Hello,

We run 40 family restaurants, own our machines and repair them with two travelling technicians. Staff walk too far with plates. We want a human-shaped waiter robot that brings dishes to the table on two trays and drives itself along a magnetic strip. Staff load it, guests unload it. We would take 120 a year at about 4,500 euros each.

Each tray carries 5 kg and needs 440 x 270 mm clear inside. One should be level with our 750 mm tables. Aisles allow a width of 650 mm, and the robot must turn round within 1.3 m. Lamps hang low, so nothing above 1.85 m. Two people load it into a van: 50 kg empty at most.

It should do 0.7 m/s on the level with full trays and stop from full speed within 0.5 m. Floors are tiled and mopped daily, with ramps up to 1:12 and door sills up to 5 mm. The strip is 30 mm wide and is read from 15 to 35 mm above; tags beside it mark the tables. A shift is 8 hours, with charging overnight. Please use 48 V, like our floor scrubbers.

Staff choose the table on the robot, and it speaks to guests. It must halt for people, chairs and table edges. A stop button within reach of standing staff must cut the drives even if the software hangs.

Our technicians carry hand tools only. A worn drive or a tired battery should be changed at the branch in half an hour, without taking the body apart.

I understand your workshop and its suppliers cover casting, joinery, welding, rubber and plastics moulding, printing, machining, sheet metal, electronics and painting.

Regards,
Operations, equipment

---

**Dishes out in front**

The awkward load is the one the robot exists for. Trays that guests can reach have to hang ahead of the body. I put their middle 360 mm ahead of the drive axle, one above the other, with the lower floor at 749 mm, level with the tables. Ten kilograms of dishes plus about 4 kg of rack and trays is 137 N. That one force sizes the arms, the frame and the wheelbase.

Should the arms move? Guests take the dishes themselves, so moving arms would only be for show. Each shoulder would have to hold 137/2 x 0.36 = 25 N·m, about 27 with the arm's own weight, through a whole shift. The price does not allow two such drives. The arms are fixed, palms up, and the rack is bolted to the hands.

Should the shell carry the load? A plastic body creeps under a constant moment, so a steel frame inside does the work. Each arm has a bent core of 25 x 25 x 1.5 mm square tube. Three M6 screws and two dowels join it to the shoulder plate. The dowels are 64 mm apart, so each takes 27/0.064 = 420 N, which is 56 MPa on the 1.5 mm tube wall. Bending puts the same 27 N·m on the core's section modulus of about 1,000 mm³, or 27 MPa. A shoulder bar joins both sides and is clamped to one mast.

The mast stands 33 mm behind the axle and carries 137 x 0.393 + 4 = 58 N·m. As 25 x 25 x 2 mm tube its section modulus is about 1,200 mm³, so it sees 48 MPa against the steel's 235. The payload tilts it by about half a degree. The mast and the mast plate welded near its top also pass through the 83 mm hole in the skirt's top, so the skirt can be lowered over them.

**Six wheels, two of them sprung**

Turning within 1.3 m means turning on the spot, so two driven wheels stand side by side, 436 mm apart. The tray corners then sweep a radius of √(260² + 520²) = 581 mm, a circle of 1.16 m.

My weight sum puts the loaded robot at 52 kg, with its centre 84 mm ahead of the axle and about 590 mm up. The front wheels must therefore stand as far forward as the hem allows. Swivel castors are the obvious choice. But a 75 mm castor with 30 mm trail needs 67.5 mm of swing inside a 258 mm half depth, and when driving forward it touches the floor 30 mm further back still. That is 160 mm at best, only 76 mm ahead of the centre. Omni wheels need no trail. They touch at 214 mm, a margin of 130 mm. Castors remain at the rear, where trail does no harm in forward travel. Their mounting pads are 15 mm steel flat bar, because ballast is useful there.

With six rigid wheels, a 5 mm sill could leave the tyres in the air. Each drive unit therefore swings on an arm, 5° each way, or 8.7 mm at the tyre. The spring gives 13.9 N/mm x 6.5 mm = 90 N at 49 mm from the pivot, which is 44 N at the tyre, 100 mm away. With the unit's own weight that makes 64 N. Both arms trail, so the tyres press harder when pulling.

The 1:12 ramp takes 42 N plus about 10 N of rolling drag. On a 75 mm wheel radius that is 2.0 N·m a motor. I buy 24 V planetary gear motors rated at 2.7 N·m, 110 rpm free, which is 0.86 m/s. The driver's current limit allows 6 N·m and the jaw coupling takes 9. When braking, the controller allows only 2 N·m a motor: (2 x 2/0.075 + 10)/52 = 1.2 m/s², where 1.5 would lift the castors. The wheel runs on its own axle in two 6002 bearings, so sills do not hammer the gearbox, and a worn motor can be replaced alone. The swing arm is milled from one aluminium block, with the seats for motor and bearing housing bored in line. The same part turned over fits the other side.

**A body that only has to look like one**

Injection tools for a skirt 900 mm high cannot be paid off by 120 robots a year, and hand lay-up costs hours on every shell. Skirt, torso, head, waist band, forearms and shoulder caps are closed hollow forms, so they are rotomoulded in PA6, 3 or 4 mm thick, then trimmed and painted. Open shapes such as the hatch, chest surround, collar and elbow halves are thermoformed ABS.

Nylon grows with heat and moisture, so the skirt hangs from the waist alone, and four rubber pads steady its hem. Three M6 screws clamp skirt and torso through aluminium spacers 18 mm across. At 3 N·m each pulls about 2,500 N over 220 mm², or 11 MPa on the nylon.

The rest needs little tooling: an 8 mm aluminium base plate, laser-cut decks and folded brackets. The rack is welded from 12 mm stainless tube, which stands daily wiping. The trays are routed acacia with varnished plywood floors.

**Power, sensing and leads**

A 48 V, 12 Ah battery holds 576 Wh, which allows 72 W over 8 hours. It lies low at the rear. One converter makes 24 V for the drives, another 12 V for the logic. The stop button sits in series with the drive relay's coil, so no software is involved. Pressing it also shorts the motors through resistors, which brakes them.

The strip sensor hangs 25 mm above the floor, 138 mm ahead of the axle, and a card reader behind reads the tags. Three ultrasonic sensors in the skirt look for people and chairs. Two photoelectric ones under the lower tray, tilted up 4°, look for table edges, which the skirt's sensors would pass beneath. Screen, buttons and loudspeaker are on the back, where staff stand.

One loom climbs the mast and ends in three keyed plugs behind the chest opening: for the back, the eyes and the trays. The tray lead runs down inside the left arm and along a rack leg.

**Building and repairing it**

The running gear bolts under the base plate, then come battery, middle deck, and top deck with the mast. The skirt is lowered over the mast, followed by waist band and torso, whose screws are driven from above through the neck opening and two plugged holes. The shoulder bar slides in from the side and is clamped through the chest opening. Arms, caps, head, chest panel, rack and trays follow.

For repair, each drive unit comes out from below after the motor's plug, two block screws and the spring's guide screw, because the base plate itself is tapped. The battery leaves through a 264 x 350 mm opening in the back once its two straps are off.

**Against the email**

- Trays: met, 494 x 300 mm clear inside; lower floor at 749 mm.
- Payload: arm cores and mast carry 5 kg a tray by calculation; rack and trays are to be tested.
- Width, turning, height: met, at 566 mm, 1.16 m and 1,647 mm.
- Mass: met by the sum of pieces, about 42 kg. That is over my own aim of 38 kg; to be weighed.
- Speed: met by calculation. The level needs about 0.4 N·m a motor, so it stays above 0.8 m/s.
- Stopping: to be tested. At friction 0.6 the tyres give about 1.2 m/s² with rolling drag, so 0.31 m from 0.86 m/s. The stop button needs about a third of a metre. Down a 1:12 ramp the slope takes 0.8 m/s² of that, and full speed would need about 0.9 m. A tag 1 m before the slope therefore slows it to 0.4 m/s, and 0.4²/(2 x 0.4) = 0.20 m leaves room for the weight that changes 1 and 2 below add. The metre covers 0.35 m from front wheels to card reader and (0.86² - 0.4²)/(2 x 0.5) = 0.58 m of gentle braking. Missed on a mopped ramp: at friction 0.4 tyres and drag give about 0.9 m/s², hardly more than the slope takes. On the level that still means 0.86²/(2 x 0.9) = 0.41 m. The stop button cannot hold it on a ramp before change 2.
- Ramp: met in torque. At its foot the tyres must drop 214 x 187/401/12 = 8.3 mm of the 8.7 they have, a thin margin. Grip is missed on a freshly mopped ramp, which may offer less than the friction of about 0.4 that I expect to need; on a dry one it is to be tested.
- 5 mm sills: at speed or on a dry floor, to be tested. Missed from a standstill against one on a mopped floor: the omni wheels carry about 260 N and need 260 x 0.58 = 150 N to climb, while at friction 0.4 the tyres pull about 73 N. Change 3 below must cover that start, or the front wheels must grow.
- Strip: met, read at 25 mm, give or take 76 x 325/401/12 = 5 mm at a ramp's ends, so within 15 to 35. Tag reading is to be tested, first of all at ramps, where a missed tag leaves it at full speed; each slope therefore needs a second tag, farther from it than the first.
- 48 V: met. Eight hours: to be tested. A 2 A charger needs a little over six hours, so overnight charging fits.
- Stop button: met, 1,128 mm up and wired in hardware.
- Table choice and speech: screen and loudspeaker are fitted; whether guests in front hear a loudspeaker on the back is to be tested. Halting for obstacles is to be tested, above all at thin table tops: the edge sensors sit at 717 mm, and level ones would look beneath a 750 mm top less than 33 mm thick. Tilted up 4°, they meet its upper edge 33/tan 4° = 472 mm ahead, against 0.31 m of braking, or 0.41 m on a mopped floor. Within 13/tan 4° = 186 mm a 20 mm top lies above their axis again, so a halt that they alone call for lasts until staff release it on the screen.
- Half-hour repairs: access is met, for a drive with the robot laid on its side, as the hem is 20 mm off the floor; the time is to be tested.
- Price: not costed, so not shown; suppliers' quotes for 120 a year must be set against the 4,500 euros before release. Fixed arms, rotomoulds, stock tube and bought drives serve it.

Some weak spots remain. A tall figure on a small base can be pushed over: I estimate that a held push of 37 to 61 N at the shoulder tips the empty robot backward. On a very grippy floor, the stop button's resistors make it nod. There is no holding brake, so with the power off it creeps on a ramp. The base is open underneath: it may be wiped, not hosed.

Three needs are still missed. The model that follows lacks the changes that they ask for, and all three hold up its release:

1. Tipping: a longer base, with omni wheels at the rear too, sized for a guest's push and for a child on the tray's front edge, where at most 510 x 0.130/0.306 = 217 N tips it now. The tyres then need more travel on ramps, so base, hem and springs have to be worked out together.
2. Creeping and nodding: a spring-applied brake on each drive, slipping at 2 N·m at the wheel, replaces the stop resistors; the ramp needs 42 x 0.075/2 = 1.6. The motors' tails stand only 21 mm apart, so a place for it has to be worked out.
3. Mopped ramps and sills: more spring force on the tyres, kept up over that longer travel and sized once wet grip is measured. It takes load off the outer wheels, so the base of change 1 must also be long enough to keep the rear ones down under braking.

design.py (build123d, millimetres) builds the pieces and their assembly, and ends with product, the parts list, where each made piece names the folder of its shop programs. Its other words: bodies: what moves as one, the first standing still; joins: how the copies of a body hold; joints: a tree, each at 0 in the pose drawn; stops: copies that meet at the end of a range; rolls: how it runs on the floor; springs: their two ends; cables: drawn only; order: each copy with the way it comes from, and how far; show: about six seconds of the product at work; along: threaded on before the wire is fixed; carries: the load of its use; yearly: how many are made in a year; spec: the ratings, loads, sizes and flows of such a product; drives: what moves each axis; tools: tool points with their payload. Part 1 of 4:

FILE: design.py
"""Humanoid waiter robot: a figure on a two-wheel base that follows a magnetic strip and carries two trays. It looks along -y."""

import functools
import math

from build123d import *


LOW = (Align.CENTER, Align.CENTER, Align.MIN)
HIGH = (Align.CENTER, Align.CENTER, Align.MAX)
SIDES = (1, -1)
CLEAR = {3: 3.4, 4: 4.5, 5: 5.5, 6: 6.6, 8: 9}  # clearance holes
PITCH = {3: 0.5, 4: 0.7, 5: 0.8, 6: 1, 8: 1.25}
GLUE = 0.1  # bond line

# ---------------------------------------------------------------- sizes of the shells
# Rows are (place along the axis, half width, front, back, fullness[, tilt]); fullness 2 is an ellipse, 4 nearly square.
BODY_WALL = 4
TRIM_WALL = 3

HEM_Z, HEM_R = 20, 14
WAIST_Z, WAIST_R = 920, 6
SKIRT_ROWS = [(-10, 265, -272, 272, 3.1), (110, 264, -268, 268, 3), (230, 257, -258, 258, 2.8), (350, 247, -245, 245, 2.7), (470, 231, -227, 227, 2.6),
              (590, 208, -203, 203, 2.5), (710, 182, -175, 175, 2.4), (830, 152, -142, 142, 2.3), (950, 117, -104, 104, 2.3)]
HEM_OPENING = (500, 516, 160)  # width, depth and corner
SONAR_X, SONAR_Z, SONAR_HOLE = 172, 288, 22
HATCH_Z, HATCH_OPENING, HATCH_SIZE, HATCH_SCREWS = 305, (264, 350), (310, 396), (286, 320)
HATCH_WALL = 2.9
CHARGE_Z, CHARGE_HOLE = 560, 20.2
WAIST_Y, WAIST_OPENING, WAIST_BOLT_R, WAIST_ANGLES = 10, 83, 64, (30, 150, 270)
WAIST_SPACER_D, WAIST_SPACER_HOLE = 18, 18.5  # the spacers' ends bear on the nylon of skirt and torso

BAND_H, BAND_EDGE = 43, 17
BAND_ROW = (136, -124, 124, 2.3)

TORSO_Z = WAIST_Z + BAND_H
TORSO_ROWS = [(940, 112, -98, 98, 2.3, 0), (990, 128, -109, 107, 2.4, 0), (1040, 143, -118, 115, 2.6, 0), (1090, 157, -126, 123, 2.8, 0), (1140, 174, -133, 129, 3, 0),
              (1190, 189, -138, 132, 3.2, 0), (1235, 195, -138, 131, 3.2, 0), (1272, 191, -133, 126, 3.1, 0), (1298, 176, -126, 119, 2.9, 0), (1317, 154, -116, 110, 2.6, 1),
              (1331, 129, -105, 102, 2.3, 4), (1346, 109, -101, 99, 2.1, 9), (1364, 112, -107, 106, 2, 14), (1382, 121, -115, 115, 2, 17), (1396, 127, -120, 120, 2, 17)]
TORSO_EDGE = 6
CHEST_Y, BACK_Y, FLANK_X = -115, 112, 181  # flat seats of the chest surround, the controls and the shoulder caps
NECK_Z, NECK_TILT = 1382, 17
NECK = Plane((0, 0, NECK_Z), x_dir=(1, 0, 0), z_dir=(0, -math.sin(math.radians(NECK_TILT)), math.cos(math.radians(NECK_TILT))))
NECK_Y, NECK_OPENING, ACCESS_HOLE = -26, 90, 16  # in the neck's plane
CHEST_Z, CHEST_OPENING, CHEST_CORNER = 1204, (190, 150), 35
MAGNET_D, MAGNET_T, MAGNET_AT = 10, 3, [(s * x, z) for x, z in ((112, 45), (50, -105)) for s in SIDES]  # from the chest's middle
SHOULDER_Z, SHOULDER_HOLE = 1226, 90
INSERT_D, INSERT_L = {3: 4, 4: 5}, 4  # heat-set inserts
SCREEN_Z, SCREEN_BODY, SCREEN_BEZEL, SCREEN_PITCH, SCREEN_CORNER = 1222, (175, 105), (200, 122), (188, 96), 7
SCREEN_ROOM = 1.5  # all round the screen's body, under its bezel
SCREEN_CUT = tuple(size + 2 * SCREEN_ROOM for size in SCREEN_BODY)
BUTTON_X, BUTTON_Z, STOP_HOLE, POWER_HOLE = 62, 1128, 22.3, 22.3
SPEAKER_Z, SPEAKER_PITCH, SPEAKER_GAP, GRILLE_HOLE = 1088, 53, 10, 4
GRILLE = [(0, 1), (8, 6), (16, 12), (24, 18)]  # radius and count of each ring of holes

COLLAR_R, COLLAR_W, COLLAR_H, COLLAR_EDGE, COLLAR_WALL = 136, 36, 22, 9, 2.5
COLLAR_DRAFT = 4  # a channel that is open below, so that it leaves its tool

# Half outlines (x, z from the chest's middle) of the surround at its foot, shoulder and crest
SURROUND_RINGS = [(0, [(0, 103), (60, 102), (108, 94), (134, 64), (142, 20), (129, -42), (104, -92), (70, -132), (36, -150), (0, -154)]),
                  (14, [(0, 100), (58, 99), (104, 91), (129, 62), (136, 20), (124, -40), (99, -88), (66, -126), (34, -143), (0, -147)]),
                  (27, [(0, 93), (54, 92), (95, 85), (115, 58), (120, 18), (112, -37), (92, -79), (61, -109), (31, -121), (0, -124)]),
                  (36, [(0, 82), (48, 81), (79, 74), (89, 48), (91, 14), (89, -33), (78, -68), (52, -82), (26, -85), (0, -86)])]
SURROUND_WALL, CHEST_RING_T = 2.7, MAGNET_T
PANEL_ROW = (78, -72, 72, 5)
PANEL_T, PANEL_LAP, PANEL_TAPER = 3, 5, 0.07  # it is so much wider at the top, and narrower below

HEAD_Y, HEAD_Z, HEAD_R = -25, 1517, 130
CHEEK_R, CHEEK_ANGLE, JAW_R, JAW_ANGLE, THROAT_R = 170, 25, 80, 66, 8
EAR_X, EAR_Z, EAR_D, EAR_H, EAR_LENS_D, EAR_LENS_H, EAR_SCREWS = 122, -4, 90, 14, 66, 10, 24
EAR_EDGE, EAR_FLOOR, EAR_SEAT, EAR_LEDGE = 8, 4, 3, 4
VISOR_CORNER, VISOR_TILT, VISOR_T = (-52, 18), 35, 2  # (y, z) from the head's middle of the line through its two points
WINDOW_TOP = [(108, 16), (56, 43), (0, 51)]  # (x, z) of the opening behind the visor
WINDOW_BOTTOM = [(108, 16), (96, -11), (66, -38), (0, -55)]

ARM_X, ARM_D, ARM_WALL, ELBOW_Z = 224, 82, 2.5, 952
TOE_IN = 7  # the forearms point inward
CAP_ROWS = [(-12, 60, -57, 59, 2.7), (15, 60, -57, 59, 2.7), (42, 61, -58, 60, 2.7), (66, 60, -58, 60, 2.7), (84, 55, -53, 54, 2.5), (96, 42, -41, 41, 2.2), (103, 24, -24, 24, 2), (106, 8, -8, 8, 2)]
CAP_L, CAP_OPENING_TOP, CAP_SLOT = 102, 44, ARM_D + 3
CAP_GAP, CAP_SCREW_ZS, CAP_SPACER = 4, (-18, 18), (10, 44)  # the cap rides on the shoulder plate, clear of the torso
RIM_ROW, RIM_T, RIM_GAP = (64, -61, 63, 2.7), 6, 44  # the raised rim beside each cap is foam, which takes up the torso's scatter
ARM_TOP, ARM_BOTTOM = SHOULDER_Z - 44, ELBOW_Z + 42
ARM_DISC_T, ARM_LEAD_X = 3, 27
ELBOW_BALL, ELBOW_UP, ELBOW_OUT, ELBOW_WALL, ELBOW_SEAM = 46, 60, 135, 3, 0.25
FOREARM_D, FOREARM_FROM, FOREARM_TO = 76, 112, 442
FOREARM_ROWS = [(90, 38, -38, 38, 2), (115, 38, -38, 38, 2), (140, 38, -38, 38, 2), (170, 38, -37, 37, 2), (205, 36, -34, 34, 2), (240, 33, -30, 30, 2), (272, 31, -26, 26, 2.1), (300, 35, -23, 22, 2.3),
                (328, 44, -21, 20, 2.6), (358, 48, -20, 20, 2.8), (388, 48, -19, 19, 2.8), (413, 43, -17, 17, 2.6), (431, 32, -13, 13, 2.3), (440, 18, -8, 8, 2.1), (444, 6, -4, 4, 2)]
HAND_BOLTS, SPACER_D, SPACER_HOLE = (340, 390), 12, 12.2
LEAD_AT, LEAD_HOLE, LEAD_GROOVE = 215, 12, 4  # the tray sensors' lead leaves the forearm here; its M8 plugs pass the hole

# ---------------------------------------------------------------- sizes of the rack and trays
TRAY_L, TRAY_W, TRAY_RIM, TRAY_ARCH = 520, 320, 42, 60
TRAY_Y, TRAY_Z = -360, (738, 1038)
RAIL_T, END_T, REBATE = 10, 13, 5
FLOOR_Z, FLOOR_T, GROOVE, WOOD_FIT = 7, 4, 3, 0.1
GRIP_SLOT, GRIP_Z = (84, 16), 37
TRAY_SCREW_X, TRAY_PILOT = TRAY_L / 2 - 5, (2.1, 16)

RACK_TUBE, RACK_WALL, RACK_X = 12, 1, 267
STRIP_W, STRIP_T = 20, 2
STRIP_EDGE = 0.3  # its cut edges are broken, as hands meet them
CORE_TUBE, CORE_WALL, CORE_BEND_R, CORE_L = 25, 1.5, 75, 404
PALM_Z = ELBOW_Z + 22
RACK_RAIL_Z, RACK_TIE_Z = PALM_Z - RACK_TUBE / 2, 886
LEG_Y, LEG_SPLAY, POST_Y = 143, 7, 100
LEG_Z = TRAY_Z[0]
HAND_PLATE, HAND_PLATE_T, SIDE_PLATE, SIDE_PLATE_T = (112, 96), 3, (160, 86), 1.2
EYE_SENSOR_X, EYE_SENSOR_DROP, EYE_SENSOR_D, EYE_SENSOR_TILT = 132, 19, 18, 4  # tilted up, to meet the edge of a thin table top
TAB_W, TAB_T, TAB_FOOT = 28, 2, 20
HAND_SLOT = 4  # sideways play of the rack on the hands
LEAD_TIES = (68, 103)  # up the rear leg
SPLITTER, SPLITTER_X = (34, 20, 10), 205  # under the lower tray's rear strip

# ---------------------------------------------------------------- sizes of the chassis and frame
SHEET, THIN, PLATE = 3, 2, 4  # the first two are bent with an inside radius of their thickness
PLATE_BEND_R = 5
BASE_Z, BASE_T, BASE_PLAN = 115, 8, (480, 496, 150)
BASE_TOP = BASE_Z + BASE_T
WHEEL_NOTCH = (194, 80)
GROMMET_HOLE, GROMMET_BORE = 40, 32
BASE_WINDOWS = [((0, -18), (236, 188)), ((0, -172), (116, 84)), ((0, 158), (92, 84))]  # middle and size; they save weight, and pass cables and air

# A wheel stands near each corner of the base. Those in front have no trail, so that they stay far forward under the trays' load.
CASTOR_AT, CASTOR_H, CASTOR_D, CASTOR_W, CASTOR_OFF = 157, 100, 75, 25, 30  # the last is its trail
CASTOR_PL, CASTOR_PW, CASTOR_PT, CASTOR_HX, CASTOR_HY, CASTOR_HOLE = 77, 67, 2.5, 61.5, 51.5, 8.2  # its plate and bolt holes
CASTOR_HUB, CASTOR_AXLE, CASTOR_T, CASTOR_RACE, CASTOR_RH = 32, 8, 2.5, 50, 9  # its fork and swivel bearing
CASTOR_PAD, PAD_RELIEF = (98, 100, BASE_Z - CASTOR_H), 17  # steel flat bar: the pads are the ballast against the trays' load
PAD_AHEAD, PAD_INWARD, PAD_MITRE = 35, 5, 25  # its front end and middle line from the swivel; the rear end follows the base plate's corner
OMNI_X, OMNI_Y, OMNI_D, OMNI_W, OMNI_SLEEVE = 120, -214, 75, 38, (12, 8.1, 40)
ROLLER_D, ROLLER_L, ROLLER_PIN, ROLLER_ROW = 19, 30, 4, 10
FRONT_LEG_W, FRONT_FOOT, FRONT_BOLT, OMNI_AHEAD, OMNI_HOLE = 52, 49, (40, 17), 14, 8.2  # foot and screws from the wheel's middle plane
HANGER_Y, HANGER_Z, HANGER_W, HANGER_WALL_X, HANGER_BOLT_X, FLOOR_SENSOR_PITCH = 138, 42, 26, 52, 63, 84
STRIP_SENSOR, CARD_READER, FLOOR_SENSOR_H = (180, 25), (100, 44), 17
# The skirt hangs from the waist alone, and is free to grow: four rubber pads steady its hem, and keep it off the wheels.
HEM_PADS, HEM_PAD_Z, HEM_PAD, HEM_PRESS = [(-225, -1), (225, -1), (0, 1), (0, -1)], 98, (16, 4), 0.6  # x, and front or back
HEM_BRACKET_W, HEM_BOLTS, HEM_SLOT = 20, (-26, -40), 22  # the screws lie so far from the wall
CLINCH_D, STANDOFF_D = 5.4, 4.2
DOWEL_L, DOWEL_PLAY = 12, 0.1

BATTERY, BATTERY_Y, BATTERY_SOCKET = (220, 140, 95), 170, (33, 38)  # with its straps off, it leaves by the hatch
ANGLE_W, ANGLE_LEG, ANGLE_H, ANGLE_BOLT, ANGLE_YS = 24, 24, 16, 15, (110, 215)
STRAP_X, STRAP_W, STRAP_T = 86, 25, 1.5

PILLAR_AT, PILLAR_AF, PILLAR_L, PILLAR_STUD, PILLAR_TAP = 140, 14, 120, 20, 22
STUD_RELIEF = (6.2, 2.5)
DECK, DECK_LIP = 310, 22
DECK_Z = (BASE_TOP + PILLAR_L, BASE_TOP + 2 * PILLAR_L + THIN)
MIDDLE_TOP, TOP_TOP = DECK_Z[0] + THIN, DECK_Z[1] + PLATE

MAST_TUBE, MAST_WALL = 25, 2
CLAMP, CLAMP_T, CLAMP_PITCH = (64, 52), 8, (44, 32)
MAST_Y = MAST_TUBE + CLAMP_T
FOOT, FOOT_PITCH, GUSSET = (90, 220), (64, 196), (85, 140)
MAST_Z = (TOP_TOP + PLATE, SHOULDER_Z + CLAMP[1] / 2 + 6)
WAIST_PLATE_D, WAIST_PLATE_Z, LOOM_Y = 156, WAIST_Z - BODY_WALL - PLATE, -6
TIE_ZS = (600, 780)
LOOM_Z, TORSO_PLUG, M8_PLUG = 1145, (19, 11, 32), (10, 56)  # the loom ends in three plugs behind the chest's opening
END_PLATE, END_PLATE_T, ARM_BOLTS, ARM_BOLT_WAY = (30, 76), 8, (-21, 0, 21), 11
FRAME_DOWEL, ARM_DOWELS, CAP_TAP = 5, (-32, 32), 7.5  # one dowel centres the shoulder bar, and two level each arm
NECK_RING = (126, 84)
TONGUE_X, TONGUE_W, TONGUE_ROOT, TONGUE_L, TONGUE_TILT, TONGUE_BOLT = 20, 16, -14, 35, 30, 12  # the neck screws point at the opening behind the visor
EYE_BRACKET_W, EYE_X, EYE_Y, EYE_BOARD, EYE_PITCH = 24, 48, -78, (48, 36), 38

# ---------------------------------------------------------------- sizes of a drive unit
# Both arms trail, so that both tyres bear harder as they pull and lighter as they brake: on tile they slip before the 1.5 m/s2 that would lift the castors of the loaded robot.
WHEEL_D, WHEEL_W, WHEEL_X, TREAD = 150, 36, 218, 13
AXLE_Z = WHEEL_D / 2
SWING_X, SWING_W, BOSS, BEAM_H, SWING_CORNER, SWING_ROOT = 171, 50, (60, 52), 20, 6, 7
PIVOT_Y, PIVOT_D, SPRING_Y, SWING_RANGE = -100, 10, -51, 5  # 8.7 each way at the tyre; the foot of a 1:12 ramp takes 8.3
FORK_W, FORK_DEPTH, FORK_CORNER, MOTOR_WALL = 34, 26, 5, 4
MOTOR_X, HOUSING_X = SWING_X - SWING_W / 2, SWING_X + SWING_W / 2
MOTOR_D, GEARBOX_L, CAN_D, CAN_L, ENCODER_L = 42, 50, 41.8, 67, 14
MOTOR_PILOT, MOTOR_PCD, MOTOR_TAP, MOTOR_HOLE, MOTOR_SHAFT = 25, 32, 8, 4.2, (8, 22)
BLOCK, BUSH = (31.6, 44, 52), (12, 10, 18, 1)  # bush: outside, length, flange and its thickness
BLOCK_BOLT_Y, BLOCK_DOWEL, BLOCK_DOWEL_X = 15, 4, 10
BEARING_ID, BEARING_OD, BEARING_W, BEARING_GAP = 15, 32, 9, 5
HOUSING_D, HOUSING_L, HOUSING_LIP, FLANGE_D, FLANGE_T, FLANGE_PCD, FLANGE_TAP = 41, 29, 2, 62, 5, 52, 11
CHAMBER_D, SPIGOT_D, SPIGOT_L = 40, 39.96, 3
CIRCLIP_GROOVE = (33.7, 1.3)  # DIN 472, 32 x 1.2
BEARING_XS = [HOUSING_X - SPIGOT_L + HOUSING_LIP + k * (BEARING_W + BEARING_GAP) for k in (0, 1)]
HUB_X, HUB_L = BEARING_XS[1] + BEARING_W + BEARING_GAP, 18
STUB_D, STUB_L, SHOULDER_D, SHOULDER_L = 10, 12, 19, 3
AXLE_L, AXLE_TAP = HUB_X + HUB_L - 0.5 - BEARING_XS[0], 17
KEY, KEY_L, KEY_DEPTH = 5, 16, 3  # DIN 6885 A
COUPLING_D, COUPLING_HUB, COUPLING_GAP, SPIDER_T, SPIDER_ARM = 25, 11, 12, 10, 6  # each shaft ends flush with its hub
COUPLING_L, COUPLING_X = 2 * COUPLING_HUB + COUPLING_GAP, MOTOR_X + MOTOR_SHAFT[1] - COUPLING_HUB
STUB_FLAT, SET_SCREW_L, SET_SCREW_WAY = 10, 8, 6
SET_SCREWS = [(COUPLING_HUB / 2, MOTOR_SHAFT[0] / 2 - 1), (COUPLING_L - COUPLING_HUB / 2, STUB_D / 2 - 1)]  # along the coupling, and the flat that each bears on
SPRING_D, SPRING_WIRE, SPRING_COILS, SPRING_FREE, SEAT_T, SEAT_BORE = 26, 2.8, 3.5, 32.5, 2, 12.5  # with the unit's weight, 64 N on each tyre
BEAM_TOP = AXLE_Z + BEAM_H / 2
SPRING_L = BASE_Z - BEAM_TOP - 2 * SEAT_T
GUIDE_D, GUIDE_L, GUIDE_HOLE, BUFFER, PAD, PAD_AT = 8, 60, 11, (16, 6), (20, 6), (180, -16)

# ---------------------------------------------------------------- sizes of the electrics
BOARD_T, BOARD_CORNER, STANDOFF = 1.6, 3, 8
MAIN_BOARD, MAIN_PITCH, MAIN_AT = (100, 130), (90, 120), (-98, 0)
# Leads that would do harm if swapped differ in their plug's pitch or number of ways; a spare way stays empty.
MAIN_PLUGS = {  # place on the board, turn, JST series and ways of each socket
    "supply": (-42, 47, 90, "XH", 3), "relay": (-42, 35, 90, "PH", 3), "reader": (-42, 22, 90, "XH", 4), "strip": (-42, 7, 90, "XH", 4),
    "drive 1": (-42, -14, 90, "XH", 7), "drive 2": (-42, -40, 90, "XH", 7),
    "stop": (42, 40, 90, "VH", 3), "screen": (42, 22, 90, "XH", 4), "speaker": (42, 4, 90, "PH", 2), "eyes": (42, -12, 90, "XH", 2), "tray": (42, -30, 90, "XH", 5),
    "sonar 1": (-20, -58, 0, "PH", 4), "sonar 2": (0, -58, 0, "PH", 4), "sonar 3": (20, -58, 0, "PH", 4), "charge": (0, 58, 0, "PH", 5)}
DRIVER_BOARD, DRIVER_PITCH, DRIVER_AT = (84, 90), (76, 82), [(98, 60), (98, -40)]
DRIVER_PLUGS = {"supply": (-10, 37, 0, "VH", 2), "motor": (-4, -37, 0, "VH", 6), "signal": (-36, 0, 90, "XH", 7)}  # JST VH bears 10 A
EYE_PLUGS = {-1: (-8, 13.5, 0, "XH", 2), 1: (8, 13.5, 0, "XH", 2)}
PLUG_H = 9
DRIVE_CONVERTER, LOGIC_CONVERTER, CONVERTER_X, CONVERTER_Y, CONVERTER_EAR = (74, 74, 32), (46, 58, 22), 80, -22, 7
DIN_Y, DIN_Z, DIN_L, DIN_W, DIN_H, DIN_BOLT_X = 70, 302, 220, 35, 7.5, 100  # top hat rail, EN 60715; it stands on edge, so that the terminals face the hatch
RAIL_FOOT, RAIL_BOLT = 26, 17
FUSE_X, BREAKER_X, TERMINALS_X, RELAY_X = -70, -38, 10, 62
FUSE, BREAKER, TERMINALS, RELAY = (18, 80, 58), (36, 80, 68), (42, 52, 42), (30, 76, 66)

# ---------------------------------------------------------------- sculpted bodies
def polar(r, angle, x=0, y=0):
    return x + r * math.cos(math.radians(angle)), y + r * math.sin(math.radians(angle))


def loop(points):
    return Wire([Edge.make_spline(points, periodic=True, parameters=list(range(len(points) + 1)))])


def oval(half, front, back, full, count=32):
    """Points round a superellipse."""
    ways = [polar(1, 360 * k / count + 90) for k in range(count)]
    reach = [(abs(c) ** full + abs(s) ** full) ** (-1 / full) for c, s in ways]
    return [(half * c * r, (front + back) / 2 + (back - front) / 2 * s * r) for (c, s), r in zip(ways, reach)]


def slice_at(at, half, front, back, full, tilt=0):
    return Pos(0, 0, at) * Rot(tilt, 0, 0) * loop(oval(half, front, back, full))


def lofted(rows):
    return Solid.make_loft([slice_at(*row) for row in rows])


def skin_of(body):
    return body.faces().filter_by(GeomType.BSPLINE).sort_by(SortBy.AREA)[-1]


def parallel(body, by, rings=24, count=48):
    """A loft that lies everywhere so far outside the given one; inside it, if negative."""
    skin, ends, wires = skin_of(body), body.faces().filter_by(GeomType.PLANE), []
    for j in range(rings + 1):
        spots = [(k / count, j / rings) for k in range(count)]
        points = [skin.position_at(*uv) + skin.normal_at(*uv) * by for uv in spots]
        if j in (0, rings):
            end = Plane(ends.sort_by_distance(skin.position_at(*spots[0]))[0])
            points = [p - end.z_dir * end.z_dir.dot(p - end.origin) for p in points]
        wires.append(loop(points))
    return Solid.make_loft(wires)


def between(*limits):
    """The room within (low, high) in x, y and z."""
    return Solid.make_box(*(b - a for a, b in limits), Plane(tuple(a for a, b in limits)))


ALL = (-2000, 2000)


@functools.cache
def skirt_loft(depth=0):
    return parallel(skirt_loft(), -depth, 16) if depth else lofted(SKIRT_ROWS)


@functools.cache
def on_skirt(x, z, side):
    """The plane that touches the skirt's front (-1) or back (1); its z points outward."""
    skin = skin_of(skirt_loft())
    point = skin.find_intersection_points(Axis((x, 0, z), (0, side, 0)))
    point = max((p for p, _ in point), key=lambda p: side * p.Y)
    normal = skin.normal_at(point)
    return Plane(point, x_dir=Vector(0, 0, 1).cross(normal), z_dir=normal)


def sonar_seats():
    return [on_skirt(x, SONAR_Z, -1) for x in (-SONAR_X, 0, SONAR_X)]


def hatch_seats():
    return [on_skirt(a * HATCH_SCREWS[0] / 2, HATCH_Z + b * HATCH_SCREWS[1] / 2, 1) for a in SIDES for b in SIDES]


WAIST_BOLTS = [polar(WAIST_BOLT_R, a, 0, WAIST_Y) for a in WAIST_ANGLES]
ACCESS_HOLES = [(x, y / math.cos(math.radians(NECK_TILT))) for x, y in WAIST_BOLTS[:2]]  # over the rear waist screws; the neck's opening lies over the third
GRILLE_HOLES = [polar(r, 360 * k / n, 0, SPEAKER_Z) for r, n in GRILLE for k in range(n)]
SCREEN_BOLTS = [(a * SCREEN_PITCH[0] / 2, SCREEN_Z + b * SCREEN_PITCH[1] / 2) for a in SIDES for b in SIDES]
SPEAKER_BOLTS = [(a * SPEAKER_PITCH / 2, SPEAKER_Z + b * SPEAKER_PITCH / 2) for a in SIDES for b in SIDES]


def waist_holes(bolt=CLEAR[6]):
    with BuildSketch() as holes:
        with Locations((0, WAIST_Y)):
            Circle(WAIST_OPENING / 2)
        with Locations(WAIST_BOLTS):
            Circle(bolt / 2)
    return holes.sketch


@functools.cache
def skirt_body(depth=0):
    with BuildPart() as body:
        add(skirt_loft(depth) & between(ALL, ALL, (HEM_Z + depth, WAIST_Z - depth)))
        fillet(body.faces().sort_by(Axis.Z)[0].edges(), HEM_R - depth)
        fillet(body.faces().sort_by(Axis.Z)[-1].edges(), WAIST_R - depth / 4)
    return body.part


def make_skirt():
    outside, room, waist = skirt_body(), skirt_body(BODY_WALL), waist_holes()
    with BuildPart() as skirt:
        add(outside)
        add(room, mode=Mode.SUBTRACT)
        with BuildSketch(Plane.XY.offset(HEM_Z - 1)):
            RectangleRounded(*HEM_OPENING)
        extrude(amount=HEM_R + 6, mode=Mode.SUBTRACT)
        extrude(Pos(0, 0, WAIST_Z) * waist, amount=2 * BODY_WALL, both=True, mode=Mode.SUBTRACT)
        with BuildSketch(Plane.XZ):
            with Locations((0, HATCH_Z)):
                RectangleRounded(*HATCH_OPENING, 25)
        extrude(amount=-300, mode=Mode.SUBTRACT)
        for seats, d in ((sonar_seats(), SONAR_HOLE), (hatch_seats(), INSERT_D[4]), ([on_skirt(0, CHARGE_Z, 1)], CHARGE_HOLE)):
            with Locations(*seats):
                Cylinder(d / 2, 4 * BODY_WALL, mode=Mode.SUBTRACT)
    return skirt.part


def make_hatch():
    outside, inside = skirt_loft(-HATCH_WALL - GLUE), skirt_loft(-GLUE)
    with BuildPart() as hatch:
        with BuildSketch(Plane.XZ):
            with Locations((0, HATCH_Z)):
                Rectangle(*HATCH_SIZE)
        extrude(amount=-300)
        add(outside, mode=Mode.INTERSECT)
        add(inside, mode=Mode.SUBTRACT)
        with Locations(*hatch_seats()):
            Cylinder(CLEAR[4] / 2, 4 * HATCH_WALL, mode=Mode.SUBTRACT)
    return hatch.part


@functools.cache
def band_body(depth=0):
    half, front, back, full = BAND_ROW
    with BuildPart() as body:
        extrude(Face(slice_at(depth, half - depth, front + depth, back - depth, full)), amount=BAND_H - 2 * depth, dir=(0, 0, 1))
        fillet([e for f in body.faces().filter_by(GeomType.PLANE) for e in f.edges()], BAND_EDGE - depth)
    return body.part


def make_waist_band():
    outside, room, holes = band_body(), band_body(TRIM_WALL), waist_holes(WAIST_SPACER_HOLE)
    with BuildPart() as band:
        add(outside)
        add(room, mode=Mode.SUBTRACT)
        extrude(holes, amount=BAND_H + 1, both=True, mode=Mode.SUBTRACT)
    return band.part


@functools.cache
def torso_body(depth=0):
    whole = parallel(lofted(TORSO_ROWS), -depth, 36) if depth else lofted(TORSO_ROWS)
    with BuildPart() as body:
        add(whole)
        with Locations((0, 0, TORSO_Z + depth)):
            Box(600, 600, 100, align=HIGH, mode=Mode.SUBTRACT)
        with Locations(NECK.offset(-depth)):
            Box(600, 330, 100, align=LOW, mode=Mode.SUBTRACT)
        fillet([e for f in body.faces().filter_by(GeomType.PLANE) for e in f.edges()], TORSO_EDGE - depth)
        for seat in ((FLANK_X - depth, 300), ALL), ((-300, depth - FLANK_X), ALL), (ALL, (-300, CHEST_Y + depth)), (ALL, (BACK_Y - depth, 300)):
            add(between(*seat, (TORSO_Z, NECK_Z - 55)), mode=Mode.SUBTRACT)
    return body.part


def make_torso():
    outside, room, waist = torso_body(), torso_body(BODY_WALL), waist_holes()
    with BuildPart() as torso:
        add(outside)
        add(room, mode=Mode.SUBTRACT)
        extrude(Pos(0, 0, TORSO_Z) * waist, amount=2 * BODY_WALL, both=True, mode=Mode.SUBTRACT)
        with Locations(NECK.from_local_coords((0, NECK_Y))):
            Cylinder(NECK_OPENING / 2, 50, mode=Mode.SUBTRACT)
        with BuildSketch(NECK):
            with Locations(ACCESS_HOLES):
                Circle(ACCESS_HOLE / 2)
        extrude(amount=2 * BODY_WALL, both=True, mode=Mode.SUBTRACT)
        with BuildSketch(Plane.XZ.offset(-CHEST_Y)):
            with Locations((0, CHEST_Z)):
                RectangleRounded(*CHEST_OPENING, CHEST_CORNER)
                with Locations(MAGNET_AT):
                    Circle(MAGNET_D / 2 + GLUE)
        extrude(amount=2 * BODY_WALL, both=True, mode=Mode.SUBTRACT)
        with BuildSketch(Plane.XZ.offset(-BACK_Y)):  # controls and loudspeaker
            with Locations((0, SCREEN_Z)):
                RectangleRounded(*SCREEN_CUT, SCREEN_CORNER)
            for spots, d in (([(BUTTON_X, BUTTON_Z)], STOP_HOLE), ([(-BUTTON_X, BUTTON_Z)], POWER_HOLE), (GRILLE_HOLES, GRILLE_HOLE), (SPEAKER_BOLTS, CLEAR[3]), (SCREEN_BOLTS, INSERT_D[3])):
                with Locations(spots):
                    Circle(d / 2)
        extrude(amount=2 * BODY_WALL, both=True, mode=Mode.SUBTRACT)
        with BuildSketch(Plane.YZ):
            with Locations((0, SHOULDER_Z)):
                Circle(SHOULDER_HOLE / 2)
        extrude(amount=FLANK_X + 1, both=True, mode=Mode.SUBTRACT)
    return torso.part


def collar_body(depth=0, below=0):
    foot = COLLAR_W - 2 * depth + 2 * below * math.tan(math.radians(COLLAR_DRAFT))
    with BuildPart() as body:
        with BuildSketch(Plane.XZ) as section:
            with Locations((COLLAR_R - COLLAR_W / 2, -below)):
                Trapezoid(foot, COLLAR_H - depth + below, 90 - COLLAR_DRAFT, align=(Align.CENTER, Align.MIN))
            fillet(section.vertices().group_by(Axis.Y)[-1], COLLAR_EDGE - depth)
        revolve(axis=Axis.Z)
    return body.part


def make_collar_ring():
    outside, room = collar_body(), collar_body(COLLAR_WALL)
    with BuildPart() as ring:
        add(outside)
        add(room, mode=Mode.SUBTRACT)
    return ring.part


SURROUND_H = SURROUND_RINGS[-1][0]


def surround_outline(z, half):
    return loop([(x, y, z) for x, y in half + [(-x, y) for x, y in half[-2:0:-1]]])


@functools.cache
def surround_body(depth=0):
    """The cushion round the chest panel; z points out of the chest."""
    (_, foot), *rest = SURROUND_RINGS
    crest = rest[-1][1]
    rings = [(-14, [(x * 1.02, y * 1.02) for x, y in foot]), (0, foot), *rest, (SURROUND_H + 4, [(x * 0.8, y * 0.8) for x, y in crest])]
    whole = Solid.make_loft([surround_outline(*ring) for ring in rings])
    return parallel(whole, -depth, 12, 54) & between(ALL, ALL, (CHEST_RING_T - depth, SURROUND_H - depth))


def panel_outline(z=0, lap=0):
    half, low, high, full = PANEL_ROW
    return loop([(x * (1 + PANEL_TAPER * y / high), y, z) for x, y in oval(half + lap, low - lap, high + lap, full)])


def make_chest_surround():
    outside, room = surround_body(), surround_body(SURROUND_WALL)
    with BuildPart() as surround:
        add(outside)
        add(room, mode=Mode.SUBTRACT)
        extrude(Face(panel_outline(SURROUND_H)), amount=2 * SURROUND_WALL, both=True, mode=Mode.SUBTRACT)
    return surround.part


def make_chest_ring():  # the surround's foot, which carries its magnets
    with BuildPart() as foot:
        extrude(Face(surround_outline(*SURROUND_RINGS[0])), amount=CHEST_RING_T, dir=(0, 0, 1))
        with BuildSketch():
            RectangleRounded(*CHEST_OPENING, CHEST_CORNER)
            with Locations(MAGNET_AT):
                Circle(MAGNET_D / 2 + GLUE)
        extrude(amount=CHEST_RING_T, mode=Mode.SUBTRACT)
    return foot.part


def make_chest_panel():
    with BuildPart() as panel:
        extrude(Face(panel_outline(lap=PANEL_LAP)), amount=PANEL_T, dir=(0, 0, 1))
    return panel.part


@functools.cache
def helmet(depth=0):
    """Crown, cheek, jaw and neck, turned about z from the head's middle."""
    cheek = (HEAD_R - CHEEK_R, 0)
    jaw = polar(CHEEK_R - JAW_R, -CHEEK_ANGLE, *cheek)
    throat = polar(JAW_R + THROAT_R, -JAW_ANGLE, *jaw)
    with BuildPart() as body:
        with BuildSketch(Plane.XZ):
            with BuildLine():
                crown = CenterArc((0, 0), HEAD_R - depth, 0, 90)
                CenterArc(cheek, CHEEK_R - depth, -CHEEK_ANGLE, CHEEK_ANGLE)
                CenterArc(jaw, JAW_R - depth, -JAW_ANGLE, JAW_ANGLE - CHEEK_ANGLE)
                neck = CenterArc(throat, THROAT_R + depth, 180 - JAW_ANGLE, JAW_ANGLE)
                Polyline(neck @ 1, ((neck @ 1).X, -190), (0, -190), crown @ 1)
            make_face()
        revolve(axis=Axis.Z)
    return body.part.rotate(Axis.Z, 90)


HEAD_NECK = Plane(Pos(0, -HEAD_Y, -HEAD_Z) * NECK.location)  # the neck's plane, from the head's middle


@functools.cache
def head_body(depth=0):
    ball = helmet(depth)
    with BuildPart() as body:
        Box(2 * (EAR_X - depth), 400, 400)
        add(ball, mode=Mode.INTERSECT)
        with Locations(HEAD_NECK.offset(depth)):
            Box(400, 400, 200, align=HIGH, mode=Mode.SUBTRACT)
    return body.part


def head_window():
    with BuildSketch() as outline:
        with BuildLine():
            for half in (WINDOW_TOP, WINDOW_BOTTOM):
                Spline(*half, *[(-x, z) for x, z in half[-2::-1]])
        make_face()
        fillet(outline.vertices(), 10)
    return outline.sketch


def make_head():
    outside, room, window = head_body(), head_body(TRIM_WALL), head_window()
    with BuildPart() as head:
        add(outside)
        add(room, mode=Mode.SUBTRACT)
        extrude(Plane.XZ * window, amount=HEAD_R + 5, dir=(0, -1, 0), mode=Mode.SUBTRACT)
        with Locations(HEAD_NECK.from_local_coords((0, NECK_Y))):
            Cylinder(NECK_OPENING / 2, 50, mode=Mode.SUBTRACT)
        with BuildSketch(Plane.YZ):
            with Locations([(s * EAR_SCREWS / 2, EAR_Z) for s in SIDES]):
                Circle(CLEAR[4] / 2)
        extrude(amount=HEAD_R, both=True, mode=Mode.SUBTRACT)
    return head.part


VISOR = Pos(0, *VISOR_CORNER) * Rot(90 - VISOR_TILT, 0, 0)  # its brow and chin edges lie in the two planes of this place


def make_visor():
    outside, inside = (VISOR.inverse() * helmet(-more) for more in (VISOR_T + GLUE, GLUE))
    with BuildPart() as visor:
        Box(300, 150, 150, align=(Align.CENTER, Align.MAX, Align.MIN))
        add(outside, mode=Mode.INTERSECT)
        add(inside, mode=Mode.SUBTRACT)
    return visor.part


def make_ear():
    with BuildPart() as ear:
        Cylinder(EAR_D / 2, EAR_H, align=LOW)
        fillet(ear.edges().group_by(Axis.Z)[-1], EAR_EDGE)
        with Locations((0, 0, EAR_H)):
            CounterBoreHole(EAR_LENS_D / 2 - EAR_LEDGE, EAR_LENS_D / 2, EAR_SEAT, EAR_H - EAR_FLOOR)
        with Locations([(s * EAR_SCREWS / 2, 0) for s in SIDES]):
            Hole(CLEAR[4] / 2)
    return ear.part


def make_ear_lens():
    r = EAR_LENS_D / 2 - GLUE
    with BuildPart() as lens:
        with BuildSketch(Plane.XZ):
            with BuildLine():
                Polyline((0, EAR_SEAT + EAR_LENS_H), (0, 0), (r, 0), (r, EAR_SEAT))
                TangentArc((0, EAR_SEAT + EAR_LENS_H), (r, EAR_SEAT), tangent=(1, 0))
            make_face()
        revolve(axis=Axis.Z)
    return lens.part


@functools.cache
def cap_body(depth=0):
    """Along z, outward from the torso's flank; y is up."""
    whole = parallel(lofted(CAP_ROWS), -depth, 16, 32) if depth else lofted(CAP_ROWS)
    return whole & between(ALL, ALL, (CAP_GAP + depth, CAP_L - depth))


def cap_holes(side=1):
    """The planes on the outer ends of the cap's spacers; side is that of x on which its back lies."""
    arm = Pos(0, 0, ARM_X - FLANK_X) * Rot(0, -side * TOE_IN, 0)
    return [Plane(arm * Plane((side * (END_PLATE[0] / 2 + CAP_SPACER[1]), z, -(CORE_TUBE + END_PLATE_T) / 2), z_dir=(side, 0, 0)).location) for z in CAP_SCREW_ZS]


def make_shoulder_cap():
    outside, room = cap_body(), cap_body(TRIM_WALL)
    with BuildPart() as cap:
        add(outside)
        add(room, mode=Mode.SUBTRACT)
        with BuildSketch(Plane.XY.offset(CAP_GAP)):  # open toward the torso
            with Locations((0, CAP_OPENING_TOP)):
                RectangleRounded(CAP_SLOT, 140, 25, align=(Align.CENTER, Align.MAX))
        extrude(amount=TRIM_WALL + 1, both=True, mode=Mode.SUBTRACT)
        with BuildSketch(Plane.XZ.offset(30)):  # it slides over the upper arm
            SlotCenterToCenter(2 * (ARM_X - FLANK_X), CAP_SLOT, rotation=90)
        extrude(amount=40, mode=Mode.SUBTRACT)
        with Locations(*cap_holes()):
            Cylinder(CAP_SPACER[0] / 2 + GLUE, 6 * TRIM_WALL, mode=Mode.SUBTRACT)
    return cap.part


def make_mirrored_shoulder_cap():  # from the same mould, but drilled on its other side
    left = make_shoulder_cap()
    with BuildPart() as cap:
        mirror(left, about=Plane.YZ)
    return cap.part


def make_shoulder_rim():
    with BuildPart() as rim:
        extrude(Face(slice_at(0, *RIM_ROW)), amount=RIM_T, dir=(0, 0, 1))
        with BuildSketch():
            Circle(SHOULDER_HOLE / 2 + 1)
            Rectangle(RIM_GAP, SHOULDER_HOLE, align=(Align.CENTER, Align.MAX))  # for the upper arm
        extrude(amount=RIM_T, mode=Mode.SUBTRACT)
    return rim.part


def make_upper_arm():
    with BuildPart() as arm:
        with BuildSketch():
            Circle(ARM_D / 2)
            Circle(ARM_D / 2 - ARM_WALL, mode=Mode.SUBTRACT)
        extrude(amount=ARM_TOP - ARM_BOTTOM)
    return arm.part


def make_arm_disc():  # centres the upper arm on its core
    with BuildPart() as disc:
        with BuildSketch():
            Circle(ARM_D / 2 - ARM_WALL - 2 * GLUE)
            RectangleRounded(CORE_TUBE + 0.6, CORE_TUBE + 0.6, 1.5 * CORE_WALL, mode=Mode.SUBTRACT)
            with GridLocations(2 * ARM_LEAD_X, 1, 2, 1):
                Circle(LEAD_HOLE / 2, mode=Mode.SUBTRACT)
        extrude(amount=ARM_DISC_T)
    return disc.part


def elbow_body(more=0, longer=0):
    """Ball and both sockets: the upper arm's along z, the forearm's along -y."""
    with BuildPart() as body:
        Sphere(ELBOW_BALL + more, rotation=(45, 0, 0))
        Cylinder(ARM_D / 2 + GLUE + more, ELBOW_UP + longer, align=LOW, rotation=(0, 0, 90))
        Cylinder(FOREARM_D / 2 + 2 * GLUE + more, ELBOW_OUT + longer, align=LOW, rotation=(90, 0, -90))
    return body.part


def elbow_half(side):
    outside, room = elbow_body(ELBOW_WALL), elbow_body(0, 1)
    with BuildPart() as half:
        add(outside)
        add(room, mode=Mode.SUBTRACT)
        split(bisect_by=Plane.YZ.offset(side * ELBOW_SEAM / 2), keep=Keep.TOP if side > 0 else Keep.BOTTOM)
    return half.part


def make_elbow_left_half():
    return elbow_half(1)


def make_elbow_right_half():
    return elbow_half(-1)


@functools.cache
def forearm_body(depth=0):
    """Along z, forward from the elbow; y is up."""
    whole = parallel(lofted(FOREARM_ROWS), -depth, 30, 32) if depth else lofted(FOREARM_ROWS)
    return whole & between(ALL, ALL, (FOREARM_FROM + depth, FOREARM_TO - depth))


FOREARM_OPENING = 50


def make_forearm():
    outside, room = forearm_body(), forearm_body(TRIM_WALL)
    with BuildPart() as forearm:
        add(outside)
        add(room, mode=Mode.SUBTRACT)
        with Locations((0, 0, FOREARM_FROM)):
            Cylinder(FOREARM_OPENING / 2, 4 * TRIM_WALL, mode=Mode.SUBTRACT)
        with Locations([(0, 0, at) for at in HAND_BOLTS]):
            Cylinder(SPACER_HOLE / 2, FOREARM_D, rotation=(90, 0, 0), mode=Mode.SUBTRACT)
        with Locations((0, 0, LEAD_AT)):
            Cylinder(LEAD_HOLE / 2, FOREARM_D, align=LOW, rotation=(90, 0, 0), mode=Mode.SUBTRACT)
    return forearm.part


SCARF_T = 2.4  # folded cloth
SCARF_FRONT = [(112, 54), (130, 47), (133, 34), (142, 24), (139, 11), (146, -1), (145, -13), (152, -23), (151, -35)]  # (radius, height) about the collar
SCARF_SIDE = [(120, 31), (127, 30), (131, 26), (135, 20), (135.2, 11), (136, 8), (137, 6), (138, 4), (138, 2)]


def make_scarf():
    """A band round the collar that opens to a bib in front, knotted at the nape."""
    folds = []
    for angle in range(-175, 176, 14):
        bib = math.cos(math.radians(min(abs(angle), 100) * 0.9)) ** 1.5
        line = [Vector(*(s + (f - s) * bib for f, s in zip(front, side))) for front, side in zip(SCARF_FRONT, SCARF_SIDE)]
        ways = [(line[min(k + 1, len(line) - 1)] - line[max(k - 1, 0)]).normalized() for k in range(len(line))]
        over = [p + Vector(-w.Y, w.X) * SCARF_T for p, w in zip(line, ways)]
        cut = Wire([Edge.make_spline(line), Edge.make_line(line[-1], over[-1]), Edge.make_spline(over[::-1]), Edge.make_line(over[0], line[0])])
        folds.append(Rot(0, 0, angle - 90) * (Plane.XZ * cut))
    with BuildPart() as scarf:
        add(Solid.make_loft(folds))
        with Locations((0, COLLAR_R + 12, 18)):  # knot
            Box(34, 22, 22)
        fillet(scarf.edges().filter_by(lambda e: e.geom_type == GeomType.LINE and e.center().Y > COLLAR_R + 22), 8)
    return scarf.part


# ---------------------------------------------------------------- stock tube and bent sheet
def square_tube(size, wall, length, start=0, end=0):
    """Along x from 0; a mitre moves that end along x by its tangent times y."""
    with BuildPart() as tube:
        with BuildSketch(Plane.YZ):
            RectangleRounded(size, size, 1.5 * wall)
            RectangleRounded(size - 2 * wall, size - 2 * wall, 0.5 * wall, mode=Mode.SUBTRACT)
        extrude(amount=length + size, both=True)
        for at, mitre, keep in ((0, start, Keep.TOP), (length, end, Keep.BOTTOM)):
            split(bisect_by=Plane((at, 0, 0), z_dir=(*polar(1, -mitre), 0)), keep=keep)
    return tube.part


def folded(line, t, radius):
    """The section of a sheet t thick whose middle runs through these corners."""
    with BuildSketch() as cut:
        with BuildLine():
            FilletPolyline(*line, radius=radius + t / 2)
        trace(line_width=t)
    return cut.sketch


# ---------------------------------------------------------------- rack and trays
def leg_y(z):
    return LEG_Y - (z - LEG_Z) * math.tan(math.radians(LEG_SPLAY))


CORNER_MITRE = (90 - LEG_SPLAY) / 2
RACK_TUBES = {  # length and the two mitres
    "leg": ((RACK_RAIL_Z - LEG_Z) / math.cos(math.radians(LEG_SPLAY)), LEG_SPLAY, -CORNER_MITRE),
    "rail": (2 * leg_y(RACK_RAIL_Z), -CORNER_MITRE, CORNER_MITRE),
    "tie": (2 * leg_y(RACK_TIE_Z) - RACK_TUBE / math.cos(math.radians(LEG_SPLAY)), LEG_SPLAY, -LEG_SPLAY),
    "post": (TRAY_Z[1] - STRIP_T - PALM_Z, 0, 0)}


def make_rack_leg():
    return square_tube(RACK_TUBE, RACK_WALL, *RACK_TUBES["leg"])


def make_rack_rail():
    return square_tube(RACK_TUBE, RACK_WALL, *RACK_TUBES["rail"])


def make_rack_tie():
    return square_tube(RACK_TUBE, RACK_WALL, *RACK_TUBES["tie"])


def make_rack_post():
    return square_tube(RACK_TUBE, RACK_WALL, *RACK_TUBES["post"])


def strip_outline():
    with BuildSketch() as plan:
        RectangleRounded(2 * RACK_X + RACK_TUBE, STRIP_W, 2)
    return plan.sketch


def make_tray_strip():
    plan = strip_outline()
    with BuildPart() as strip:
        extrude(plan, amount=STRIP_T)
        chamfer(strip.edges().filter_by(Plane.XY), STRIP_EDGE)
        with Locations([(s * TRAY_SCREW_X, 0, STRIP_T) for s in SIDES]):
            CounterSinkHole(CLEAR[3] / 2, 3, counter_sink_angle=90)
    return strip.part


HAND_POINTS = [(ARM_X - at * math.sin(math.radians(TOE_IN)), -at * math.cos(math.radians(TOE_IN))) for at in HAND_BOLTS]
HAND_PLATE_AT = (RACK_X + 2 - HAND_PLATE[0] / 2, TRAY_Y)


def make_hand_plate():
    with BuildPart() as plate:
        with BuildSketch():
            RectangleRounded(*HAND_PLATE, 8)
            with Locations([(x - HAND_PLATE_AT[0], y - HAND_PLATE_AT[1]) for x, y in HAND_POINTS]):
                SlotCenterToCenter(HAND_SLOT, CLEAR[6], mode=Mode.SUBTRACT)
        extrude(amount=HAND_PLATE_T)
    return plate.part


def make_side_plate():
    with BuildPart() as plate:
        with BuildSketch():
            RectangleRounded(*SIDE_PLATE, 4)
        extrude(amount=SIDE_PLATE_T)
    return plate.part


SENSOR_SEAT = Pos(0, 0, -EYE_SENSOR_DROP) * Rot(0, EYE_SENSOR_TILT, 0)  # in the middle of the tab's leg, which is square to the sensor
TAB_LINE = [(TAB_FOOT, -TAB_T / 2), ((EYE_SENSOR_DROP - TAB_T / 2) * math.tan(math.radians(EYE_SENSOR_TILT)), -TAB_T / 2),
            polar(TAB_W / 2, -90 - EYE_SENSOR_TILT, 0, -EYE_SENSOR_DROP)]


def make_sensor_tab():
    cut = folded(TAB_LINE, TAB_T, TAB_T)
    with BuildPart() as tab:
        extrude(Plane.XZ * cut, amount=TAB_W / 2, both=True)
        fillet(tab.edges().filter_by(Axis.Y, reverse=True).group_by(Axis.Z)[0], 12)
        with Locations(SENSOR_SEAT):
            Cylinder(EYE_SENSOR_D / 2 + 0.15, 2 * TAB_T, rotation=(0, 90, 0), mode=Mode.SUBTRACT)
    return tab.part


def make_tray_rail():
    """It lies on its outer face; y is up in the tray."""
    with BuildPart() as rail:
        Box(TRAY_L, TRAY_RIM, RAIL_T, align=(Align.CENTER, Align.MIN, Align.MIN))
        with Locations((0, FLOOR_Z + FLOOR_T / 2, RAIL_T)):
            Box(TRAY_L, FLOOR_T + 2 * WOOD_FIT, GROOVE, align=HIGH, mode=Mode.SUBTRACT)
        with Locations([(s * (TRAY_L - END_T) / 2, TRAY_RIM / 2, RAIL_T) for s in SIDES]):
            Box(END_T, TRAY_RIM, REBATE, align=HIGH, mode=Mode.SUBTRACT)
    return rail.part


END_L = TRAY_W - 2 * (RAIL_T - REBATE)
TRAY_SCREW_YS = (LEG_Y, POST_Y)  # both pairs of pilots, so that either tray fits either tier


def make_tray_end():
    half, shoulder = END_L / 2, END_L / 2 - 20
    with BuildPart() as end:
        with BuildSketch():
            with BuildLine():
                Polyline((shoulder, TRAY_RIM), (half, TRAY_RIM), (half, 0), (-half, 0), (-half, TRAY_RIM), (-shoulder, TRAY_RIM))
                ThreePointArc((-shoulder, TRAY_RIM), (0, TRAY_ARCH), (shoulder, TRAY_RIM))
            make_face()
            with Locations((0, GRIP_Z)):
                SlotOverall(*GRIP_SLOT, mode=Mode.SUBTRACT)
        extrude(amount=END_T)
        with Locations((0, FLOOR_Z + FLOOR_T / 2, END_T)):
            Box(END_L, FLOOR_T + 2 * WOOD_FIT, GROOVE, align=HIGH, mode=Mode.SUBTRACT)
        with Locations([Plane((s * y, 0, TRAY_L / 2 - TRAY_SCREW_X), z_dir=(0, 1, 0)) for s in SIDES for y in TRAY_SCREW_YS]):
            Cylinder(TRAY_PILOT[0] / 2, TRAY_PILOT[1], align=LOW, mode=Mode.SUBTRACT)
    return end.part


FLOOR_SIZE = (TRAY_L - 2 * (END_T - GROOVE) - 1, TRAY_W - 2 * (RAIL_T - GROOVE) - 1)


def make_tray_floor():
    with BuildPart() as floor:
        Box(*FLOOR_SIZE, FLOOR_T, align=LOW)
    return floor.part


# ---------------------------------------------------------------- chassis
def four(x, y, x0=0, y0=0):
    return [(x0 + a * x, y0 + b * y) for a in SIDES for b in SIDES]


def both(*spots):
    """These places, and the same turned half round."""
    return [(s * x, s * y) for s in SIDES for x, y in spots]


def holed(plan, t, holes):
    """A flat plate of this plan with round holes, {diameter: places}."""
    with BuildPart() as plate:
        with BuildSketch():
            add(plan)
            for d, spots in holes.items():
                with Locations(spots):
                    Circle(d / 2, mode=Mode.SUBTRACT)
        extrude(amount=t)
    return plate.part

def bracket(line, t, width, holes, corner=0, radius=None):
    """A strip of this width along y, folded along a line in x and z, with holes along z."""
    cut = folded(line, t, radius or t)
    with BuildPart() as strip:
        extrude(Plane.XZ * cut, amount=width / 2, both=True)
        if corner:
            ends = strip.edges().filter_by(Axis.Z).group_by(Axis.X)
            fillet(ends[0] + ends[-1], corner)
        for d, spots in holes.items():
            with Locations(spots):
                Cylinder(d / 2, 400, mode=Mode.SUBTRACT)
    return strip.part


PILLARS = four(PILLAR_AT, PILLAR_AT)
CASTORS = [(s * CASTOR_AT, CASTOR_AT) for s in SIDES]
CASTOR_BOLTS = [spot for x, y in CASTORS for spot in four(CASTOR_HX / 2, CASTOR_HY / 2, x, y)]
LEG_BOLTS = [spot for s in SIDES for spot in four(*FRONT_BOLT, s * OMNI_X, OMNI_Y + OMNI_AHEAD)]
BLOCK_BOLTS = four(SWING_X, BLOCK_BOLT_Y, 0, PIVOT_Y)
BLOCK_DOWELS = [(s * SWING_X + t * BLOCK_DOWEL_X, PIVOT_Y) for s in SIDES for t in SIDES]
HANGER_BOLTS = four(HANGER_BOLT_X, HANGER_Y)
ANGLES = [(s * BATTERY[0] / 2, y, 90 - 90 * s) for s in SIDES for y in ANGLE_YS] + [(0, BATTERY_Y - BATTERY[1] / 2, -90)]
ANGLE_BOLTS = [polar(ANGLE_BOLT, turn, x, y) for x, y, turn in ANGLES]


def hem_seats():
    """Places on the floor, under the skirt's inner face at each pad; x points outward."""
    walls = [on_skirt(x, HEM_PAD_Z, side).offset(-BODY_WALL) for x, side in HEM_PADS]
    return [Plane((wall.origin.X, wall.origin.Y, 0), x_dir=(wall.z_dir.X, wall.z_dir.Y, 0)).location for wall in walls]


def bracket_bolts():
    return [tuple((seat * Pos(x, 0)).position)[:2] for seat in hem_seats() for x in HEM_BOLTS]


def make_base_plate():
    """It is tapped, so that the running gear comes off from below."""
    with BuildSketch() as plan:
        RectangleRounded(*BASE_PLAN)
        with Locations(both((WHEEL_NOTCH[0] + 50, 0))):
            RectangleRounded(100, 2 * WHEEL_NOTCH[1], 8, mode=Mode.SUBTRACT)
        for middle, size in BASE_WINDOWS:
            with Locations(middle):
                RectangleRounded(*size, 25, mode=Mode.SUBTRACT)
        for y, depth in ((BATTERY_Y - BATTERY[1] / 2 - BASE_T / 2, BASE_T), (BATTERY_Y + BATTERY[1] / 2 + BASE_T, 2 * BASE_T)):  # a slot and a notch for each strap
            with Locations([(s * STRAP_X, y) for s in SIDES]):
                RectangleRounded(STRAP_W + BASE_T, depth, 3, mode=Mode.SUBTRACT)
    return holed(plan.sketch, BASE_T, {CLEAR[8]: PILLARS + CASTOR_BOLTS, 6: [(s * SWING_X, SPRING_Y) for s in SIDES], BLOCK_DOWEL + DOWEL_PLAY: BLOCK_DOWELS,
                                       5: LEG_BOLTS + BLOCK_BOLTS + HANGER_BOLTS + ANGLE_BOLTS + bracket_bolts()})


def make_castor_pad():
    """x runs rearward from the swivel and y inward; turned over, it serves the other side. It has room for the pillar's nut and a battery angle's screw."""
    length, width, height = CASTOR_PAD
    aside, slant = CASTOR_AT - PILLAR_AT, width / 2 * math.tan(math.radians(PAD_MITRE))
    angle_screw = (ANGLE_YS[1] - CASTOR_AT, CASTOR_AT - BATTERY[0] / 2 - ANGLE_BOLT)
    with BuildSketch(Pos(-PAD_AHEAD, PAD_INWARD)) as plan:
        Polygon((0, -width / 2), (length - slant, -width / 2), (length + slant, width / 2), (0, width / 2), align=None)
    return holed(plan.sketch, height, {CLEAR[8]: four(CASTOR_HY / 2, CASTOR_HX / 2) + [angle_screw], PAD_RELIEF: [(-aside, aside)]})


def hat(wall_x, end_x, height, t):
    half = [(end_x, height - t / 2), (wall_x, height - t / 2), (wall_x, t / 2)]
    return [(-x, z) for x, z in half] + half[::-1]


FRONT_WALL, HEM_WALL = (OMNI_SLEEVE[2] + PLATE) / 2, HEM_PRESS - HEM_PAD[1] - THIN / 2
FRONT_LINE = [(FRONT_FOOT, BASE_Z - PLATE / 2), (FRONT_WALL, BASE_Z - PLATE / 2), (FRONT_WALL, OMNI_D / 2 - 12)]
HANGER_LINE = hat(HANGER_WALL_X, HANGER_BOLT_X + 9, BASE_Z - HANGER_Z, THIN)
HEM_LINE = [(HEM_BOLTS[1] - 11, BASE_Z - THIN / 2), (HEM_WALL, BASE_Z - THIN / 2), (HEM_WALL, HEM_PAD_Z - 10)]
ANGLE_LINE = [(ANGLE_LEG, THIN / 2), (THIN / 2, THIN / 2), (THIN / 2, ANGLE_H)]
RAIL_LINE = [(-RAIL_FOOT, THIN / 2), (-THIN / 2, THIN / 2), (-THIN / 2, DIN_Z - MIDDLE_TOP + 12)]


def make_front_leg():
    """Two make a fork. It has two axle holes, so that it serves on either side."""
    blank = bracket(FRONT_LINE, PLATE, FRONT_LEG_W, {CLEAR[5]: [(FRONT_BOLT[0], s * FRONT_BOLT[1]) for s in SIDES]}, radius=PLATE_BEND_R)
    with BuildPart() as leg:
        add(blank)
        fillet(leg.edges().filter_by(Axis.Z).group_by(Axis.X)[-1], 8)
        fillet(leg.edges().filter_by(Axis.X).group_by(Axis.Z)[0], 10)
        with BuildSketch(Plane.YZ):
            with Locations([(s * OMNI_AHEAD, OMNI_D / 2) for s in SIDES]):
                Circle(OMNI_HOLE / 2)
        extrude(amount=FRONT_FOOT, mode=Mode.SUBTRACT)
    return leg.part


def make_sensor_hanger():
    return bracket(HANGER_LINE, THIN, HANGER_W, {CLEAR[5]: both((HANGER_BOLT_X, 0)), CLEAR[4]: both((FLOOR_SENSOR_PITCH / 2, 0))}, 4)


def make_hem_bracket():
    """Its slot lets the pad be set against the skirt."""
    blank = bracket(HEM_LINE, THIN, HEM_BRACKET_W, {})
    with BuildPart() as strip:
        add(blank)
        with BuildSketch(Plane.XY.offset(BASE_Z)):
            with Locations((sum(HEM_BOLTS) / 2, 0)):
                SlotCenterToCenter(HEM_SLOT, CLEAR[5])
        extrude(amount=-THIN, mode=Mode.SUBTRACT)
    return strip.part


def make_rail_bracket():
    blank = bracket(RAIL_LINE, THIN, ANGLE_W, {CLEAR[4]: [(-RAIL_BOLT, 0)]})
    with BuildPart() as strip:
        add(blank)
        with Locations((0, 0, DIN_Z - MIDDLE_TOP)):
            Cylinder(CLINCH_D / 2, 4 * THIN, rotation=(0, 90, 0), mode=Mode.SUBTRACT)
    return strip.part


def make_battery_angle():
    return bracket(ANGLE_LINE, THIN, ANGLE_W, {CLEAR[5]: [(ANGLE_BOLT, 0)]})


def blind_thread(d, depth):
    """The room of a blind tapped hole, from z = 0 downward."""
    core, drilled = (d - PITCH[d]) / 2, depth + 3 * PITCH[d]
    with BuildPart() as room:
        Cylinder(d / 2, depth, align=HIGH)
        Cylinder(core, drilled, align=HIGH)
        with Locations((0, 0, -drilled)):
            Cone(0, core, 0.6 * core, align=HIGH)
    return room.part


def make_pillar():
    socket = blind_thread(8, PILLAR_TAP)
    with BuildPart() as pillar:
        with BuildSketch():
            RegularPolygon(PILLAR_AF / 2, 6, major_radius=False)
        extrude(amount=PILLAR_L)
        Cylinder(4, PILLAR_STUD, align=HIGH)
        chamfer(pillar.edges().sort_by(Axis.Z)[0], 0.8)
        Cylinder(4, STUD_RELIEF[1], align=HIGH, mode=Mode.SUBTRACT)
        Cylinder(STUD_RELIEF[0] / 2, STUD_RELIEF[1], align=HIGH)
        add(Pos(0, 0, PILLAR_L) * socket, mode=Mode.SUBTRACT)
    return pillar.part


DRIVER_POSTS = [spot for x, y in DRIVER_AT for spot in four(DRIVER_PITCH[0] / 2, DRIVER_PITCH[1] / 2, x, y)]
MAIN_POSTS = four(MAIN_PITCH[0] / 2, MAIN_PITCH[1] / 2, *MAIN_AT)
